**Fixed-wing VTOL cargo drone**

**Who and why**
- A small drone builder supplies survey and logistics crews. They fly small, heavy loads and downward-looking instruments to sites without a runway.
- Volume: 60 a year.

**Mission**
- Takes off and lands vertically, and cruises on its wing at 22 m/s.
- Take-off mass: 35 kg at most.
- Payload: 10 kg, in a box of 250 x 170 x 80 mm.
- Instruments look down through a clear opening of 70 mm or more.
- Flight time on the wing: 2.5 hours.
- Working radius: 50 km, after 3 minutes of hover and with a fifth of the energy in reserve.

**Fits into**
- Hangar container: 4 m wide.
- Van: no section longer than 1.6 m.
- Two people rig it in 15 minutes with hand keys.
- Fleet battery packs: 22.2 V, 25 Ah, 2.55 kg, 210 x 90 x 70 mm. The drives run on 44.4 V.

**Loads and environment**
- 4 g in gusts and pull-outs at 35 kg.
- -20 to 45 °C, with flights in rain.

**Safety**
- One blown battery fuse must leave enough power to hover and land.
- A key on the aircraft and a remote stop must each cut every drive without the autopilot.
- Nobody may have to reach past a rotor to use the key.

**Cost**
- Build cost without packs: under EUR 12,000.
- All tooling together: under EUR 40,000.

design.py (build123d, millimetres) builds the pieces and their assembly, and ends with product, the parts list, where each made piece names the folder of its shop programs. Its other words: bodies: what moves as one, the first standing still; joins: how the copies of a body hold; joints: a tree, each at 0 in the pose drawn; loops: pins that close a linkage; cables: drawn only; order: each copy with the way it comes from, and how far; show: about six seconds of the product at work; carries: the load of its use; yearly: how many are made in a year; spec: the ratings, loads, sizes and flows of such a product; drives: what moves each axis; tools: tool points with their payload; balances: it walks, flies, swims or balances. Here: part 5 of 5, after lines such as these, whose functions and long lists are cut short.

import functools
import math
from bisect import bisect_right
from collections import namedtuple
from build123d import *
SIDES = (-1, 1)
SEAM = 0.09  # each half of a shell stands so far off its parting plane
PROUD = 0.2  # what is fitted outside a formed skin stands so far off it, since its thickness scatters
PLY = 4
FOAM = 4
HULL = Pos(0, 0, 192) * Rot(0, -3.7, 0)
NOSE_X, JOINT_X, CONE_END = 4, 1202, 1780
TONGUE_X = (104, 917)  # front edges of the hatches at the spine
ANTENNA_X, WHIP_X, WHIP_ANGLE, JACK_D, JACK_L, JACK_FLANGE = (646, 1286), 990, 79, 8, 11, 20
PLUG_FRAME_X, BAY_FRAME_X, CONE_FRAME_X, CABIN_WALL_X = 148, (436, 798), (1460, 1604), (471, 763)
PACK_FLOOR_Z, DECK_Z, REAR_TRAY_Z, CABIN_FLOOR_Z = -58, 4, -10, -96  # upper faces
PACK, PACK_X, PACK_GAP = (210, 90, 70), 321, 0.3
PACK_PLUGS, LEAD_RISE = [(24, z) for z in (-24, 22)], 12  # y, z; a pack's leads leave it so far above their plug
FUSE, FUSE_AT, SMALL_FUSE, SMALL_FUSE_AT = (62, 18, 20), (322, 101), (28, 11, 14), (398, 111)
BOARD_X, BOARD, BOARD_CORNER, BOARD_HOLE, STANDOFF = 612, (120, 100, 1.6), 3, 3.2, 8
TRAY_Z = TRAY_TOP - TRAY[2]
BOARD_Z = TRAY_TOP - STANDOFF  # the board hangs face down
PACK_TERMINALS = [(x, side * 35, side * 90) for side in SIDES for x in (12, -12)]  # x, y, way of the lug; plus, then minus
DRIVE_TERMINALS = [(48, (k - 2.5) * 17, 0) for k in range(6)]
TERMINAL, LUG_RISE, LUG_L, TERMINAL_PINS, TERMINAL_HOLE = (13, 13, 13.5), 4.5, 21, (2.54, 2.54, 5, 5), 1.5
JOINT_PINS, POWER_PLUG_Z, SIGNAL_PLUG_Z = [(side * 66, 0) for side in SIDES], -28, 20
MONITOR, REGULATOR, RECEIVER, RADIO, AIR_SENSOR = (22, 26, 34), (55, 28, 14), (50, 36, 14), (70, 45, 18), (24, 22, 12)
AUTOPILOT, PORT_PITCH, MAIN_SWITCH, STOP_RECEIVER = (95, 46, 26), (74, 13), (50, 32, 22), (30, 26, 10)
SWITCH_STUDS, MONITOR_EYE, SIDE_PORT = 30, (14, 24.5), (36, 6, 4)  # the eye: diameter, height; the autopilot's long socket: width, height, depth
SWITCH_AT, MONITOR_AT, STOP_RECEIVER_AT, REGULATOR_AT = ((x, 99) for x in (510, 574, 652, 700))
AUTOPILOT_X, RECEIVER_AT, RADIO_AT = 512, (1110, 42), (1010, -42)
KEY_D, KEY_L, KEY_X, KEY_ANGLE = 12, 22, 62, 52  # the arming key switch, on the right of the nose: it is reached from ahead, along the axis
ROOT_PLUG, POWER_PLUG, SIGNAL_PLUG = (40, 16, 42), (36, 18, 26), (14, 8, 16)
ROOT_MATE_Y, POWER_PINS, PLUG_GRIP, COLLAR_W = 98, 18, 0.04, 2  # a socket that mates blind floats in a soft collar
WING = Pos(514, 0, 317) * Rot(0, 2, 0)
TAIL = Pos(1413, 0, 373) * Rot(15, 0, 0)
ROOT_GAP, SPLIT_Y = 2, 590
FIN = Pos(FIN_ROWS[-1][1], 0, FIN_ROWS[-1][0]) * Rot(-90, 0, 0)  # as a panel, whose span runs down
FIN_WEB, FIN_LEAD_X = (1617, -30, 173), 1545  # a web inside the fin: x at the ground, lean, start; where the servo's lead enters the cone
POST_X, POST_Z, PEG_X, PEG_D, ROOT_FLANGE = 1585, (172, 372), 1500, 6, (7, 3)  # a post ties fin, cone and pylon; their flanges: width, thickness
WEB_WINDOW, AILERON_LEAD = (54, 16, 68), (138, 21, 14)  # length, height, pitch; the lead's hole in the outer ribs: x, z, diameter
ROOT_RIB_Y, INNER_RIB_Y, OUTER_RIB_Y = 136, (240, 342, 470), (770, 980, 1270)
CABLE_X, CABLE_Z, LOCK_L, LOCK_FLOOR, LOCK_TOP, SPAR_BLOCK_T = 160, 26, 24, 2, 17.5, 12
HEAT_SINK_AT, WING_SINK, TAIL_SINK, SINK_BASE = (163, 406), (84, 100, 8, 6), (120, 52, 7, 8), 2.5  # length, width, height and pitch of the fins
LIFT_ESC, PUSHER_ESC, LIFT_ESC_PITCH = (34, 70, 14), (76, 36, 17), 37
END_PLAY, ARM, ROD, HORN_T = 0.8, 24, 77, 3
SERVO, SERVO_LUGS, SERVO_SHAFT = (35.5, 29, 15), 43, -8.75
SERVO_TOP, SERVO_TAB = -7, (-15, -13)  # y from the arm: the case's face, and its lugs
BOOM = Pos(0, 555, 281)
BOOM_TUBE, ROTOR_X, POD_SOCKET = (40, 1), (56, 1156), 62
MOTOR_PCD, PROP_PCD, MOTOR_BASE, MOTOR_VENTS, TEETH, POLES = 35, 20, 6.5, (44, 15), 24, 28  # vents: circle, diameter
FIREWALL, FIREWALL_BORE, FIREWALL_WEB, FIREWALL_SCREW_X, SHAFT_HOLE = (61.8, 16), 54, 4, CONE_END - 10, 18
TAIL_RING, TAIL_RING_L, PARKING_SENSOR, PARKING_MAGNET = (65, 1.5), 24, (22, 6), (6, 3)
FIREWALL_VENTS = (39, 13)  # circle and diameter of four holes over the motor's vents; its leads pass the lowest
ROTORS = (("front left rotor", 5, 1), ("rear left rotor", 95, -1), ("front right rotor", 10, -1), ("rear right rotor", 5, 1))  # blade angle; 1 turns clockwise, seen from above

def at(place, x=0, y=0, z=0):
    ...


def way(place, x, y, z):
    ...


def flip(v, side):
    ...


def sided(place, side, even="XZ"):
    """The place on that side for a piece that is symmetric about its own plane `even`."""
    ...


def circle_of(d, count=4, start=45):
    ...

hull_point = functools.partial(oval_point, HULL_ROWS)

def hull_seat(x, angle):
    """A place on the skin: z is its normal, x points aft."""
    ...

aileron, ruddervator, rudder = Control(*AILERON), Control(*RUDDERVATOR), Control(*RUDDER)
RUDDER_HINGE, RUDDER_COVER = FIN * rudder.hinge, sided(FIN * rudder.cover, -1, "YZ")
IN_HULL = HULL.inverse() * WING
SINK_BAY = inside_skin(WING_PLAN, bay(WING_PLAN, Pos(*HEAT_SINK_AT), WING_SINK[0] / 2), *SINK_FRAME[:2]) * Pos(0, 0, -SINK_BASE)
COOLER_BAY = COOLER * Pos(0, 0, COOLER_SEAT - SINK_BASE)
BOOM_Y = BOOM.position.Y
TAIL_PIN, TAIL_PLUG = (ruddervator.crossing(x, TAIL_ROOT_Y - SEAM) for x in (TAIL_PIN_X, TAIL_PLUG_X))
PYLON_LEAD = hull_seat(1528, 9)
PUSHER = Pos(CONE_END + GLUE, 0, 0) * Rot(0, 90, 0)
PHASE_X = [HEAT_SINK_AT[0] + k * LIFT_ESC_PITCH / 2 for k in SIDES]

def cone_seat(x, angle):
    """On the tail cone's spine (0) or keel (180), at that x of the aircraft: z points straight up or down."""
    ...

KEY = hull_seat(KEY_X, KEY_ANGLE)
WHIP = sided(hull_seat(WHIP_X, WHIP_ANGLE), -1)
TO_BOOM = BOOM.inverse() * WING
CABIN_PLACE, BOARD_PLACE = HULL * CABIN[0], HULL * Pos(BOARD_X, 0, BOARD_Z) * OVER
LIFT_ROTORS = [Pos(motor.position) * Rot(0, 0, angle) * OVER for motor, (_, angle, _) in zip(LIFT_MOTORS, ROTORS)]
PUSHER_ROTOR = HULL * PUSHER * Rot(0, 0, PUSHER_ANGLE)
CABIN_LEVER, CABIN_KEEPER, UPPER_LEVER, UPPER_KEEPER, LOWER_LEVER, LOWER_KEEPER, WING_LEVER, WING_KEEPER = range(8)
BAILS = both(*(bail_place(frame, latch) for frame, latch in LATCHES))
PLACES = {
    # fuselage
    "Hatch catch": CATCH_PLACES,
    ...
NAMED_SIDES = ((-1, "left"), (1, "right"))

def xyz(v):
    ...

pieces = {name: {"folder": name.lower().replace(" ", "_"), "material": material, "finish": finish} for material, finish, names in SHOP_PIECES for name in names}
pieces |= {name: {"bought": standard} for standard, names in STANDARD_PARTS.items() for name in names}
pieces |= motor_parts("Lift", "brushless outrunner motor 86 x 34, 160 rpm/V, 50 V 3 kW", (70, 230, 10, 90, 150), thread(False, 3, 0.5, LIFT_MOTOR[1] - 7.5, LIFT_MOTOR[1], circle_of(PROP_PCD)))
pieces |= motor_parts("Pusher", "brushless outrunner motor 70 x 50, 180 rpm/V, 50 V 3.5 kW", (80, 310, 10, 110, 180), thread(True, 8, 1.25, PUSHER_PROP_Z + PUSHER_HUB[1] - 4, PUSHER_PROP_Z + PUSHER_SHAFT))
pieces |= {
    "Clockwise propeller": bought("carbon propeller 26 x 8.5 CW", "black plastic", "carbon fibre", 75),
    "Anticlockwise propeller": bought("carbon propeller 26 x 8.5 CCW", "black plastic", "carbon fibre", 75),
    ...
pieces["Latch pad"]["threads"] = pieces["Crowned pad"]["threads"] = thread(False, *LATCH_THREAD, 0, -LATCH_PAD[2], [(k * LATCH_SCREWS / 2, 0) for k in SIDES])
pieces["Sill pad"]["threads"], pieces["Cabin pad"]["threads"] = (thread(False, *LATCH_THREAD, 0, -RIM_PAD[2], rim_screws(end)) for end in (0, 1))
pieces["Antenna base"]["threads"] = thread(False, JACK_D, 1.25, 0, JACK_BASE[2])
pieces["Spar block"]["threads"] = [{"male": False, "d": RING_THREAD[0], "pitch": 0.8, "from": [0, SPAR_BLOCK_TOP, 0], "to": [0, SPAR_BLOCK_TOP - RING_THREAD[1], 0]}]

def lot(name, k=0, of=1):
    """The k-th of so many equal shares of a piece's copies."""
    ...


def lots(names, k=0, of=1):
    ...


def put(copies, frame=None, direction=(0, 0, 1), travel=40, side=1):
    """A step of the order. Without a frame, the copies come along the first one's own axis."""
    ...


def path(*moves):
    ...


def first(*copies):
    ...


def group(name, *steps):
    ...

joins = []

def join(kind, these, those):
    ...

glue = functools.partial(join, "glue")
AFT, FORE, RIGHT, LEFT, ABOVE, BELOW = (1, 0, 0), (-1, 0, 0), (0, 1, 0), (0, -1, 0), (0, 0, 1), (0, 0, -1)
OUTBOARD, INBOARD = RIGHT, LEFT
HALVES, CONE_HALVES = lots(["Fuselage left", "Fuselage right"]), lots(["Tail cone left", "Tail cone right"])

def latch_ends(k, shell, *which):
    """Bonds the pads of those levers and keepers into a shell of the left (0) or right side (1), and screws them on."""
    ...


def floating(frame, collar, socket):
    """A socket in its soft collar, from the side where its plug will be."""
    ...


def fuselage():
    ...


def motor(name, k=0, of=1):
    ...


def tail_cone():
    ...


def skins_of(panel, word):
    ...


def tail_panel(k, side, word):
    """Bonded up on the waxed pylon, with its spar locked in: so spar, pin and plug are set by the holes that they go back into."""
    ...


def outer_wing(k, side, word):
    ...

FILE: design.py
def boom(k, side, word):
    tube, leg, saddle, pin, pad = lots(["Boom tube", "Leg", "Saddle", "Saddle pin", "Foot pad"], k, 2)
    nut_plates, sleeves = lot("Nut plate", k, 3), lot("Bolt sleeve", k, 2)
    glue([tube], [leg, saddle, pin] + lots(["Motor pod", "Pod pin"], k, 2))
    glue([leg], [saddle, pad])
    glue([saddle], [pin, *nut_plates, *sleeves])
    yield first(tube)
    yield group(f"{word} saddle", first(saddle), {"put": nut_plates, "path": [xyz(way(WING, *move)) for move in ((20, 0, 0), (0, 0, 50))]}, put(sleeves))
    yield put(f"@{word} saddle", BOOM, AFT, 560)
    yield put(leg, BOOM, FORE, 460)
    yield put(pad, BOOM, BELOW)
    yield put(lot("Boom grommet", k, 2) + [pin], BOOM)
    for n, end in zip((2 * k, 2 * k + 1), (FORE, AFT)):
        share = functools.partial(lot, k=n, of=4)
        glue(share("Motor pod"), share("Pod pin") + share("Motor plate sleeve"))
        yield put(share("Motor pod"), BOOM, end, 60)
        yield put(share("Pod pin"), travel=60)
        yield put(share("Motor plate"), BOOM, BELOW)
        yield from (put(share(f"Motor plate {part}")) for part in ("sleeve", "washer", "screw"))
        yield put(motor("Lift", n, 4), BOOM, BELOW)
        yield put(share("Lift motor screw"))


def inner_wing(k, side, word):
    """The ribs are threaded on the sleeve, which lines up their bores, and the spar web spaces them. A cross pin stops the rear tube on the root fitting."""
    skins = skins_of("Inner", word)
    ribs = lots(["Root rib", "Inner rib", "Second inner rib", "Third inner rib", "Inner hardpoint", "Outer hardpoint", "Inner joint rib"], k, 2)
    tube, nose, plug, frame, sink = lots(["Rear tube", "Inner nose tube", "Root plug", "Heat sink frame", "Wing heat sink"], k, 2)
    fitting, sleeve, web, pin = lots(["Root fitting", "Wing sleeve", "Inner spar web", "Rear tube pin"], k, 2)
    glue(skins, ribs + [nose, web])
    glue([sleeve], ribs + [fitting])
    glue([web], ribs)
    glue(ribs[:1], [fitting, plug])
    glue([tube], ribs[:2] + [fitting, pin])
    glue([frame], skins[:1])  # heat-conducting adhesive, as under the controllers
    glue([sink], lot("Lift controller", k, 2))
    yield first(skins[0])
    yield group(f"{word} inner frame", first(sleeve), put([fitting, *ribs[1:]], WING, OUTBOARD, 480, side), put(ribs[0], WING, INBOARD, 20, side), put(web, WING))
    yield put([nose, frame], WING)
    yield put(f"@{word} inner frame", WING, ABOVE, 60)
    yield from floating(ribs[-1], f"Signal collar-{2 * k + 1}", f"Signal socket-{2 * k + 1}")
    yield group(f"{word} rear tube", first(tube), put(pin))
    yield from (put(copy, WING, INBOARD, 160, side) for copy in (f"@{word} rear tube", plug))
    yield group(f"{word} inner top", first(skins[1]), *latch_ends(k, skins[1], WING_KEEPER))
    yield put(f"@{word} inner top", WING)
    yield group(f"{word} controllers", first(sink), put(lot("Lift controller", k, 2)))
    yield put(f"@{word} controllers", WING * SINK_BAY, BELOW)
    yield put(lot("Wing sink screw", k, 2))
    yield group(f"{word} boom", *boom(k, side, word))
    yield put(f"@{word} boom", WING, BELOW, 60)
    yield put(lots(["Front boom bolt", "Rear boom bolt"], k, 2), travel=60)


def cabin():
    walls = lots(["Cabin front wall", "Cabin rear wall"])
    glue(lot("Cabin shell"), walls + lots(["Cabin floor", "Port bezel"]))
    glue(lot("Cabin floor"), walls)
    glue(lot("Port bezel"), lot("Port window"))
    yield first("Cabin shell-1")
    yield put("Port bezel-1", CABIN_PLACE, BELOW)
    yield put("Port window-1", CABIN_PLACE, ABOVE, 140)
    yield put("Cabin floor-1", HULL, ABOVE, 140)
    (left_pad, *left_keeper), (right_pad, *right_keeper) = (latch_ends(k, "Cabin shell-1", CABIN_KEEPER) for k in (0, 1))
    yield from (left_pad, right_pad)
    for rail, pad in zip(lot("Cabin rail"), lot("Cabin pad")):
        glue([rail], [*walls, "Cabin shell-1", pad])
    rails = [put(rail, HULL, OUTBOARD, 40, side) for side, rail in zip(SIDES, lot("Cabin rail"))]
    yield group("cabin frame", first(walls[0]), *rails, put(walls[1], HULL, AFT))
    yield put("@cabin frame", HULL, ABOVE, 140)
    yield from left_keeper + right_keeper


def lift_propeller(n):
    """The n-th rotor's propeller, by its hand."""
    hands = [hand for _, _, hand in ROTORS]
    return f"{'Clockwise' if hands[n] > 0 else 'Anticlockwise'} propeller-{hands[: n + 1].count(hands[n])}"


def rigging():
    """The sections, and how the crew joins them. Tail, wings, cabin and hatches come off again the same way; none is a joint"""
    yield from fuselage()
    yield group("tail", *tail_cone())
    yield put("@tail", HULL, AFT)
    for k, (side, word) in enumerate(NAMED_SIDES):
        yield from tail_panel(k, side, word)
        yield group(f"{word} inner wing", *inner_wing(k, side, word))
        yield put(f"@{word} inner wing", WING, OUTBOARD, 580, side)
        yield put(lot("Wing lock screw", k, 2), travel=80)
        join("press", [HALVES[k]], lot("Bung", k, 2))
        yield put(lot("Bung", k, 2))
        yield group(f"{word} outer wing", *outer_wing(k, side, word))
        yield put(f"@{word} outer wing", WING, OUTBOARD, 220, side)
    yield group("cabin", *cabin())
    yield put("@cabin", CABIN_PLACE, BELOW, 160)
    for n, bail in enumerate(lot("Latch bail")):
        yield put(bail, direction=AFT, travel=70)
        yield from (put(lot(name, n, len(BAILS)), travel=25) for name in ("Latch spring", "Latch nut"))
    for n in range(len(ROTORS)):
        for copies in (lot("Propeller spacer", n, 4), lift_propeller(n), lot("Propeller cap", n, 4), lot("Propeller screw", n, 4)):
            yield put(copies, BOOM, BELOW, 60)
    for copy in lots(["Pusher propeller", "Pusher washer", "Pusher nut"]):
        yield put(copy, HULL, AFT, 60)
    for packs, moves in ((lot("Pack")[::2], [(0, 0, 60), (-36, 0, 0), (0, 0, 170)]), (lot("Pack")[1::2], [(-36, 0, 0), (0, 0, 160)])):
        yield from ({"put": [pack], "path": path(*moves)} for pack in packs)
    yield {"put": lot("Pack strap"), "in_place": "threaded"}
    join("tie", lot("Pack strap"), lot("Pack")[1::2] + lot("Pack floor"))  # cinched through a ring and shut by hook and loop
    for socket, plug in zip(lot("Power socket")[:4], lot("Power plug")):
        join("press", [socket], [plug])  # held by its sprung contacts, and pulled by hand to isolate the packs
        yield {"put": [socket], "path": path((10, 0, 0), (0, 0, 170))}
    for k, (name, x, rise) in enumerate(zip(("Nose hatch", "Rear hatch"), TONGUE_X, (12, 2))):
        glue(lot(name), lot(f"{name} tongue"))
        yield group(name.lower(), first(f"{name}-1"), put(f"{name} tongue-1", HULL, BELOW))
        pivot = {"at": xyz((HULL * Pos(hull_point(x, 0))).position), "axis": list(LEFT), "angle": 20}
        yield {"put": [f"@{name.lower()}"], "turn": pivot, "path": path((18, 0, rise), (0, 0, 120))}
        yield from (put(screw) for screw in lot("Thumb screw")[k::2])


order = list(rigging())

# ---------------------------------------------------------------- axes

bodies, joints, loops, drives = {"airframe": HALVES}, [], [], []


def hinge(name, on, copies, place, axis, limits=None):
    bodies[name] = copies
    joints.append({"name": name, "type": "hinge", "on": on, "moves": name, "at": xyz(place.position), "axis": xyz(way(place, *axis))} | ({"range": limits} if limits else {}))


for n, (name, _, hand) in enumerate(ROTORS):
    hinge(name, "airframe", lots(["Lift motor bell", "Lift motor magnets", "Propeller spacer", "Propeller cap", "Propeller screw"], n, 4) + [lift_propeller(n)], LIFT_ROTORS[n], (0, 0, hand))
    drives.append({"joint": name, "by": lots(["Lift motor stator", "Lift motor magnets"], n, 4), "rated": 2.5, "peak": 4.5, "speed": 37800})
hinge("pusher", "airframe", lots(["Pusher motor bell", "Pusher motor magnets", "Parking magnet", "Pusher propeller", "Pusher washer", "Pusher nut"]), PUSHER_ROTOR, ABOVE)
drives.append({"joint": "pusher", "by": lots(["Pusher motor stator", "Pusher motor magnets"]), "rated": 2.4, "peak": 4, "speed": 39000})  # 45 A at 0.053 N m an ampere; cruise asks for 1.7
# Trailing edge up and down, or to each side, as the autopilot limits it
SURFACES = [(f"{word} {title.lower()}", lot(title, k, 2), travel) for k, (_, word) in enumerate(NAMED_SIDES) for title, travel in (("Aileron", [-22, 28]), ("Ruddervator", [-28, 20]))]
for n, (name, copies, travel) in enumerate([*SURFACES, ("rudder", lots(["Rudder", "Rudder upper pin"]), [-30, 30])]):
    pins = [lots(["Link bush", "Link screw", "Link nut"], 2 * n + end, 10) for end in (0, 1)]
    arm, horn, rod = PLACES["Servo arm"][n], PLACES["Horn"][n], PLACES["Pushrod"][n]
    hinge(f"{name} servo", "airframe", lot("Servo arm", n, 5) + pins[0], Pos(arm.position) * Location((0, 0, 0), horn.orientation), RIGHT, travel)
    hinge(f"{name} rod", f"{name} servo", lot("Pushrod", n, 5), rod, ABOVE)
    hinge(name, "airframe", copies + lot("Horn", n, 5) + pins[1], horn, RIGHT, travel)
    loops.append({"between": [f"{name} rod", name], "at": xyz(at(rod, ROD)), "axis": xyz(way(rod, *ABOVE))})
    drives.append({"joint": f"{name} servo", "by": lots(["Servo", "Servo arm"], n, 5), "rated": 1.5, "peak": 2.4, "speed": 400})

# ---------------------------------------------------------------- cables

# Bullet plugs at motors and controllers, the plugs of servos and modules, their spare loops and the cable ties are left out
MAIN, PHASE = 6.5, 4.5  # 8 AWG and 12 AWG
LOOM, SIGNAL, STRAND, COAX, HOSE = 3.5, 2.5, 1.8, 2.5, 3
RED, BLACK, GREY = "red silicone", "black silicone", "grey plastic"
TERMINAL_Z, SWITCH_Z = BOARD_Z - BOARD[2] - TERMINAL[2] - LUG_RISE, TRAY_Z - MAIN_SWITCH[2] - LUG_RISE  # of their lugs
PORT_Z, LANE_Y, OVER_TRAY = TRAY_Z - FOAM - (AUTOPILOT[2] - 10) / 2, 59, 62  # the autopilot's sockets; thin leads run beside the board, and looms over it


def cable(d, finish, frame, corners, side=1):
    """Straight runs between the corners, each rounded to three and a half diameters."""
    points = [flip(at(frame, *corner), side) for corner in corners]
    runs = [(b - a).normalized() for a, b in zip(points, points[1:])]
    through = [(points[0], runs[0])]
    for corner, u, v in zip(points[1:], runs, runs[1:]):
        half, radius = math.radians(u.get_angle(v)) / 2, 3.5 * d
        if half < 0.25:
            radius = d / max(math.tan(half), 0.01) * 1.2
        arc = [(corner - u * radius * math.tan(half), u), (corner + (v - u).normalized() * radius * (1 / math.cos(half) - 1), (u + v).normalized()), (corner + v * radius * math.tan(half), v)]
        through += [stop for stop in arc[:: 1 if half > 0.25 else 2] if min((stop[0] - p).length for p in (through[-1][0], points[-1])) > d / 2]
    through.append((points[-1], runs[-1]))
    return {"d": d, "finish": finish, "through": [["airframe", xyz(p), xyz(u)] for p, u in through]}


def lead(frame, corners, side=1):
    """A lead of two to six cores as two strands side by side: supply and signals in the red one, the return in the black one"""
    points = [Vector(corner) for corner in corners]
    runs = [(b - a).normalized() for a, b in ((points[0], points[1]), (points[-2], points[-1]))]
    across = min(map(Vector, (ABOVE, RIGHT, AFT)), key=lambda axis: sum(abs(axis.dot(run)) for run in runs))
    return [cable(STRAND, colour, frame, [point + across * k * STRAND / 2 for point in points], side) for k, colour in zip(SIDES, (BLACK, RED))]


def lug_end(x, y, turn):
    return at(Pos(BOARD_X + x, y, TERMINAL_Z) * Rot(0, 0, turn), LUG_L)


def from_autopilot(y):
    """Out of the autopilot's long socket, and up through the tray's bay to where its leads run aft under the wing joiner."""
    x = AUTOPILOT_X + AUTOPILOT[1] / 2
    return [(x - SIDE_PORT[2], y, PORT_Z), (x + 12.5, y, PORT_Z), (x + 12.5, y, OVER_TRAY)]


def to_port(k):
    """From the lane, under an end of the autopilot and up into one of its three sockets."""
    x, y = AUTOPILOT_X + k * PORT_PITCH[1], PORT_PITCH[0] / 2
    return [(x, LANE_Y - 7, 13), (x, y, 13), (x, y, PORT_Z - 4)]


def fuselage_cables(side):
    """One string of two packs with its main switch and monitor, and what one wing and one regulator need."""
    run = functools.partial(cable, frame=HULL, side=side)
    mate, reach, face = PLUG_FRAME_X + PLY, POWER_PLUG[2] + SEAM, PACK_X - PACK[0] / 2
    (y, low), (_, high) = PACK_PLUGS
    inner, outer, turn = y - POWER_PINS / 2, y + POWER_PINS / 2, mate - reach - 25
    for pin, z, colour in ((outer, low, RED), (inner, low, BLACK), (inner, high, RED), (outer, high, BLACK)):
        yield run(MAIN, colour, corners=[(face, pin, z + LEAD_RISE), (face - 11, pin, z + LEAD_RISE), (mate + reach + 11, pin, z), (mate + reach, pin, z)])
    yield run(MAIN, RED, corners=[(mate - reach, inner, low), (turn, inner, low), (turn, inner, high), (mate - reach, inner, high)])
    aft = {z: [(mate - reach, outer, z), (turn, outer, z), (turn, outer + 46, z), (mate + 8, outer + 46, z), (212, 100, z)] for z in (low, high)}
    (x, y), lugs = SWITCH_AT, SWITCH_STUDS / 2 + LUG_L
    plus, minus = (lug_end(*terminal) for terminal in PACK_TERMINALS[2:])
    fuse, small = (HULL.inverse() * PLACES[name][1] for name in ("String fuse", "Avionics fuse"))
    yield run(MAIN, RED, corners=[*aft[low], *(at(fuse, -FUSE[0] / 2 - ahead, 0, FUSE[2] / 2) for ahead in (20, 0))])
    yield run(MAIN, RED, corners=[*(at(fuse, FUSE[0] / 2 + behind, 0, FUSE[2] / 2) for behind in (0, 15)), (410, y, SWITCH_Z), (x - lugs, y, SWITCH_Z)])
    yield run(MAIN, RED, corners=[(x + lugs, y, SWITCH_Z), (plus.X, y, SWITCH_Z), plus])
    yield run(MAIN, BLACK, corners=[*aft[high], (410, y, 31), (442, 95, 29), (478, 79, TERMINAL_Z), (minus.X, 79, TERMINAL_Z), minus])
    y -= MAIN_SWITCH[1] / 2 - 5
    yield run(SIGNAL, BLACK, corners=[(x, y, TRAY_Z - MAIN_SWITCH[2]), (x, y, 8), (minus.X - 12, minus.Y + 4, 8), (minus.X, minus.Y - 4, TERMINAL_Z - 4)])  # the switch's own minus
    x, y = MONITOR_AT
    yield from lead(HULL, [(x, y - MONITOR[1] / 2, 24), (x, LANE_Y - 3, 24), (536, LANE_Y - 3, 24), (AUTOPILOT_X + PORT_PITCH[1], LANE_Y, 15), *to_port(1)[1:]], side)
    pins = {dx: at(IN_HULL, CABLE_X + dx, ROOT_MATE_Y - ROOT_PLUG[2] - SEAM, CABLE_Z) for dx in (-13, 0, 13)}
    for pin, terminal, y, colour in ((pins[-13], DRIVE_TERMINALS[5], 30, RED), (pins[13], DRIVE_TERMINALS[4], 22, BLACK)):
        yield run(MAIN, colour, corners=[lug_end(*terminal), lug_end(*terminal) + (45, 0, 0), (pin.X, y, pin.Z), pin])
    yield run(LOOM, GREY, corners=[*from_autopilot(14), (pins[0].X, 14, OVER_TRAY), (pins[0].X, 14, pins[0].Z), pins[0]])
    (x, y), z = REGULATOR_AT, TRAY_Z - REGULATOR[2]
    tap, feed, out = at(fuse, 7 - FUSE[0] / 2, 4, FUSE[2]), *(at(small, k * 8, 0, SMALL_FUSE[2]) for k in SIDES)
    yield run(SIGNAL, RED, corners=[tap, tap + (0, 0, 12), (feed.X, feed.Y, tap.Z + 12), feed])
    yield run(SIGNAL, RED, corners=[out, (out.X, out.Y, 6), (450, 109, 8), (480, 120, 18), (x - 40, 120, 18), (x - 18, y + 6, 18), (x - 18, y + 6, z)])
    yield run(STRAND, RED, corners=[(x - 18, y + 8, z), (x - 12, y + 8, 7), (MONITOR_AT[0] + 40, y + 8, 7), (MONITOR_AT[0] + MONITOR[0] / 2, y + 8, 12)])  # the monitor's sense lead, behind the 5 A fuse
    yield run(SIGNAL, BLACK, corners=[(x - 18, y - 6, z), (x - 18, y - 6, 8), (minus.X + 12, minus.Y + 4, 8), (minus.X, minus.Y - 4, TERMINAL_Z - 4)])
    yield from lead(HULL, [(x - 14, y - REGULATOR[1] / 2, 33), (x - 14, LANE_Y, 31), (AUTOPILOT_X + 12, LANE_Y + 2, 31), (AUTOPILOT_X, LANE_Y + 2, 20), *to_port(0)], side)
    x, z = RECEIVER_AT[0] - RECEIVER[0] / 2, REAR_TRAY_Z + RECEIVER[2] / 2
    yield from lead(HULL, [*from_autopilot(4), (810, 4, OVER_TRAY), (1030, 6, 10), (x - 22, 34, z), (x, 34, z)], side)


def tail_cables(side):
    """One pole of the pusher's supply, and one ruddervator's lead. The supply loops over the controller, so that this comes out of the belly with its bullet plugs."""
    run = functools.partial(cable, frame=HULL, side=side)
    y, reach, colour = POWER_PINS / 2, POWER_PLUG[2] + SEAM, RED if side > 0 else BLACK
    start = lug_end(*DRIVE_TERMINALS[3])
    yield run(MAIN, colour, corners=[start, (740, start.Y, start.Z), (780, start.Y, 24), (815, start.Y, 24), (900, y, -45), (1120, y, POWER_PLUG_Z), (JOINT_X - reach, y, POWER_PLUG_Z)])
    ends = [at(COOLER_BAY, PUSHER_ESC[0] / 2 + behind, 14, 15) for behind in (45, 0)]
    yield run(MAIN, colour, corners=[(JOINT_X + reach, y, POWER_PLUG_Z), (JOINT_X + reach + 16, y, POWER_PLUG_Z), (1296, 14, 8), (ends[0].X, 14, 8), *ends])
    reach = SIGNAL_PLUG[2] + SEAM
    socket = [at(HULL.inverse() * TAIL * TAIL_PLUG, 0, -reach - back, 0) for back in (10, 0)]
    yield from lead(HULL, [(JOINT_X + reach, 4, SIGNAL_PLUG_Z), (1490, 4, 14), at(PYLON_LEAD, z=-32), at(PYLON_LEAD, z=10), *socket], side)
    yield from lead(TAIL, [at(TAIL_PLUG, 0, reach, 0), at(TAIL_PLUG, 0, reach + 14, 0), *servo_lead(ruddervator)], side)


def servo_lead(control):
    return [at(control.servo, -SERVO_SHAFT, SERVO_TOP - SERVO[1] - back, 3) for back in (18, 0)]


def wing_cables(side):
    """From the root plug to two controllers and a servo, and from each controller through the boom to its motor.

    Plus and minus each branch to both controllers behind the plug; the crossing leads are drawn straight
    """
    run = functools.partial(cable, frame=WING, side=side)
    root, high, reach = ROOT_MATE_Y + ROOT_PLUG[2] + SEAM, SINK_BASE + 10, SIGNAL_PLUG[2] + SEAM
    for k, x, rotor in zip(SIDES, PHASE_X, ROTOR_X):
        for d, colour, pin, pad in ((SIGNAL, GREY, 4, 9), (PHASE, BLACK, 10, 18.5), (PHASE, RED, 16, 26)):
            end = at(SINK_BAY, k * pad, -LIFT_ESC[1] / 2, high)
            yield run(d, colour, corners=[(CABLE_X + k * pin, root, CABLE_Z), (CABLE_X + k * pin, root + 40, CABLE_Z), end - (0, 30, 0), end])
        for j, past_pin in zip((-1, 0, 1), (-5, 5, 10)):
            start, drop = at(SINK_BAY, k * LIFT_ESC_PITCH / 2 + 5 * j, LIFT_ESC[1] / 2, high), at(TO_BOOM, x + 5 * j, BOOM_Y, -22).X
            in_boom = [(drop, 0, 5 * j * k), (drop + k * 200, 4 * j, 4 * j * k), (rotor - k * 130, past_pin, -1.5), (rotor - k * math.sqrt(32**2 - past_pin**2), past_pin, -1.5)]
            yield run(PHASE, BLACK, corners=[start, start + (0, 30, 0), (x + 5 * j, BOOM_Y, CABLE_Z - 2), *(at(TO_BOOM.inverse(), *p) for p in in_boom)])
    yield from lead(WING, [(CABLE_X, root, CABLE_Z), (CABLE_X, HEAT_SINK_AT[1], CABLE_Z + 4), (CABLE_X, SPLIT_Y - reach, CABLE_Z)], side)
    yield from lead(WING, [(CABLE_X, SPLIT_Y + reach, CABLE_Z), (CABLE_X, SPLIT_Y + 40, CABLE_Z), *((AILERON_LEAD[0], y, AILERON_LEAD[1]) for y in (OUTER_RIB_Y[0] - 40, OUTER_RIB_Y[1] + 20)), *servo_lead(aileron)], side)

def single_cables():
    run = functools.partial(cable, frame=HULL)
    reach, sensor = SIGNAL_PLUG[2] + SEAM, PLUG_FRAME_X - PLY / 2 - AIR_SENSOR[2]
    yield run(LOOM, GREY, corners=[*from_autopilot(0), (810, 0, OVER_TRAY), (1150, 0, SIGNAL_PLUG_Z), (JOINT_X - reach, 0, SIGNAL_PLUG_Z)])
    top = at(COOLER_BAY, 0, 0, SINK_BASE + PUSHER_ESC[2])
    yield run(SIGNAL, GREY, corners=[(JOINT_X + reach, 0, SIGNAL_PLUG_Z), (top.X + 50, 0, SIGNAL_PLUG_Z + 6), (top.X + 50, 0, -8), (top.X, 0, -16), top])
    for j, (y, z) in zip((1, 0, -1), circle_of(5.3, 3, -30)):
        z -= FIREWALL_VENTS[0] / 2
        to_stator = [(POST_X + 5, 17 + 5 * j, -6), (1700, y, z + 3), (1745, y, z), (PUSHER.position.X + MOTOR_BASE + 1, y, z)]
        yield run(PHASE, BLACK, corners=[*(at(COOLER_BAY, PUSHER_ESC[0] / 2 + ahead, 6 * j, 15) for ahead in (0, 25)), (1460, 6 * j, -16), *to_stator])
    sensor_x = PUSHER.position.X - FIREWALL_WEB - PARKING_SENSOR[1]
    yield from lead(HULL, [(sensor_x, 0, 0), (sensor_x - 25, 0, 0), (POST_X + 5, -14, 0), (top.X + 20, -10, -12), at(COOLER_BAY, 20, -10, SINK_BASE + PUSHER_ESC[2])])
    (x, y), z = RADIO_AT, REAR_TRAY_Z + RADIO[2] / 2
    yield from lead(HULL, [*from_autopilot(-9), (810, -9, OVER_TRAY), (x - 70, y, z), (x - RADIO[0] / 2, y, z)])
    jack = at(WHIP, z=-JACK_L)
    yield run(COAX, BLACK, corners=[jack, (jack.X, y - 10, jack.Z + 2), (jack.X, y - 10, REAR_TRAY_Z + RADIO[2])])
    servo, hole = at(sided(FIN * rudder.servo, -1, "XY"), -SERVO_SHAFT - 10, SERVO_TOP - SERVO[1]), cone_seat(FIN_LEAD_X, 180)
    in_fin = [servo, servo + way(RUDDER_HINGE, 0, -8, 0), (FIN_LEAD_X, 0, servo.Z + 45), at(hole, z=-22)]
    yield from lead(Pos(), [*in_fin, *(at(HULL, *p) for p in ((1490, 0, 6), (1400, 0, 32), (JOINT_X + 70, 0, 32), (JOINT_X + reach, 0, SIGNAL_PLUG_Z + 2)))])
    (x, y), z, key = STOP_RECEIVER_AT, TRAY_Z - STOP_RECEIVER[2], [at(KEY, z=PROUD - KEY_L - back) for back in (0, 8)]
    yield from lead(HULL, [*key, (125, 52, 48), (160, 78, 48), (212, 102, 40), (410, 109, 33), (450, 109, 31), (478, 120, 26), (x - 20, 120, 26), (x, y + 8, 24), (x, y + 8, z)])
    switch = SWITCH_AT[0] + MAIN_SWITCH[0] / 2
    yield from lead(HULL, [(x - STOP_RECEIVER[0] / 2, y + 4, z + 4), (x - 40, y + 16, 32), (switch + 20, y + 16, 32), (switch + 10, y + 10, 32), (switch, y + 10, 32)])
    yield from lead(HULL, [(x - 8, y - 8, z), (x - 8, y - 8, 12), (x - 8, -y - 16, 12), (x - 40, -y - 16, 32), (switch + 20, -y - 16, 32), (switch + 10, -y - 10, 32), (switch, -y - 10, 32)])
    (x, y), z = RECEIVER_AT, REAR_TRAY_Z + RECEIVER[2]
    fore, aft = ([at(hull_seat(station, 0), z=-JACK_L - down) for down in (0, 20)] for station in ANTENNA_X)
    yield run(COAX, BLACK, corners=[*fore, (790, -20, 80), (x, -y, z + 26), (x, -y, z)])
    yield run(COAX, BLACK, corners=[*aft, (JOINT_X + 28, 33, 28), (JOINT_X - 40, 33, 28), (x, y, z + 24), (x, y, z)])
    for k in SIDES:
        yield run(HOSE, "clear silicone", corners=[(26, 0, 1.6 * k), (60, 0, 1.6 * k), (sensor - 26, 0, 5 * k), (sensor, 0, 5 * k)])
    x = sensor + AIR_SENSOR[2] / 2
    yield from lead(HULL, [(x, AIR_SENSOR[0] / 2, 0), (x, 72, 0), (212, 107, 2), (410, 107, 42), (446, 100, 42), (490, 72, 32), (AUTOPILOT_X - PORT_PITCH[1], LANE_Y + 3, 20), *to_port(-1)])


cables = [*single_cables(), *(one for side in SIDES for loom in (fuselage_cables, tail_cables, wing_cables) for one in loom(side))]

LIFT = [name for name, _, _ in ROTORS]
product = {
    "name": "Fixed-wing VTOL cargo drone",
    "yearly": 60,
    "pieces": pieces,
    "bodies": bodies,
    "joins": joins,
    "joints": joints,
    "loops": loops,
    "drives": drives,
    # Bus, 44.4 V (50.4 full): 130 A in hover, 210 A in transition, 388 A for a second or two. Two strings of two packs share it, each through
    #   its 200 A plugs, which isolate it, its 150 A fuse, its 200 A main switch and the eye of its Hall monitor to 250 A terminals on the board, in 8 AWG.
    # Lift motors, 32 A in hover and 77 A peak each: board, 8 AWG, 200 A root plug, 12 AWG, a 100 A controller in the wing, three phases through the boom.
    # Pusher motor, 32 A in its phases and 22 A from the bus in cruise, 80 A peak: board, 8 AWG, 200 A plug at the tail joint, a 120 A controller in the belly,
    #   three phases through the cone. All five controllers sense back-EMF and brake electrically; by its sensor, the pusher's parks the blades level.
    # Avionics, 44.4 V, 2.5 A, twice: each string is tapped ahead of its 150 A fuse and main switch, through a 5 A fuse and 18 AWG to a regulator of its own.
    #   Either regulator alone carries both rails, which are live as soon as the packs are plugged in and stay so when the drives are cut.
    #   From each regulator's input a sense lead brings the string's voltage to its monitor, which gives the autopilot both volts and amperes.
    # 5.3 V, 3 A: each regulator to one of the autopilot's two inputs; from there both receivers, radio, airspeed sensor and both monitors.
    # 7.4 V, 10 A: both regulators, through their ideal diodes, to the autopilot's servo rail; from there five servos, through root, wing and tail plugs.
    # Stop, 12 V from ahead of each main switch: each has an enable loop of its own, through one pole of the key switch and one relay of the stop receiver.
    #   Each switch has an 18 AWG lead to its string's minus terminal, the return for its own drive and for that 12 V.
    #   The key or a stop from the remote opens both, and so cuts every drive without the autopilot; one broken loop leaves the other string to land on.
    #   The key only permits: the relays start open, and close when the crew, standing clear, releases the stop.
    "cables": cables,
    "order": order,
    "tools": [{"on": "Cabin floor-1", "at": xyz(at(HULL, sum(CABIN_WALL_X) / 2, 0, CABIN_FLOOR_Z)), "payload_kg": 10}],
    "carries": [{"on": ["Cabin floor-1"], "newtons": 100}],
    "balances": True,
    "show": [
        {"move": {"left aileron servo": 28, "right aileron servo": -22, "left ruddervator servo": -28, "right ruddervator servo": -28, "rudder servo": 30}, "seconds": 0.8},
        {"move": {"left aileron servo": 0, "right aileron servo": 0, "left ruddervator servo": 0, "right ruddervator servo": 0, "rudder servo": 0}, "seconds": 0.6},
        {"move": dict.fromkeys(LIFT, 1080), "seconds": 1.6, "steady": True},
        {"move": dict.fromkeys(LIFT, 1800) | {"pusher": 720}, "seconds": 1.2, "steady": True},
        {"move": {"pusher": 1440, "left aileron servo": -22, "right aileron servo": 28, "left ruddervator servo": 20, "right ruddervator servo": -28, "rudder servo": -30}, "seconds": 1, "steady": True},
        {"move": {"pusher": 1980, "left aileron servo": 0, "right aileron servo": 0, "left ruddervator servo": -28, "right ruddervator servo": 20, "rudder servo": 30}, "seconds": 0.7, "steady": True},
        {"move": {"pusher": 2340, "left ruddervator servo": 0, "right ruddervator servo": 0, "rudder servo": 0}, "seconds": 0.5, "steady": True},
    ],
    "spec": {
        "grams": 27700,  # 17.5 kg empty, and four packs
        "size": [None, 3500, None],
        "volts": 44.4,
        "run_hours": 2.5,
        "loads": [{"on": "Motor plate-1", "newtons": 154, "way": list(ABOVE)}, {"on": "Firewall-1", "newtons": 120, "way": list(FORE)}],  # full thrust
    },
}
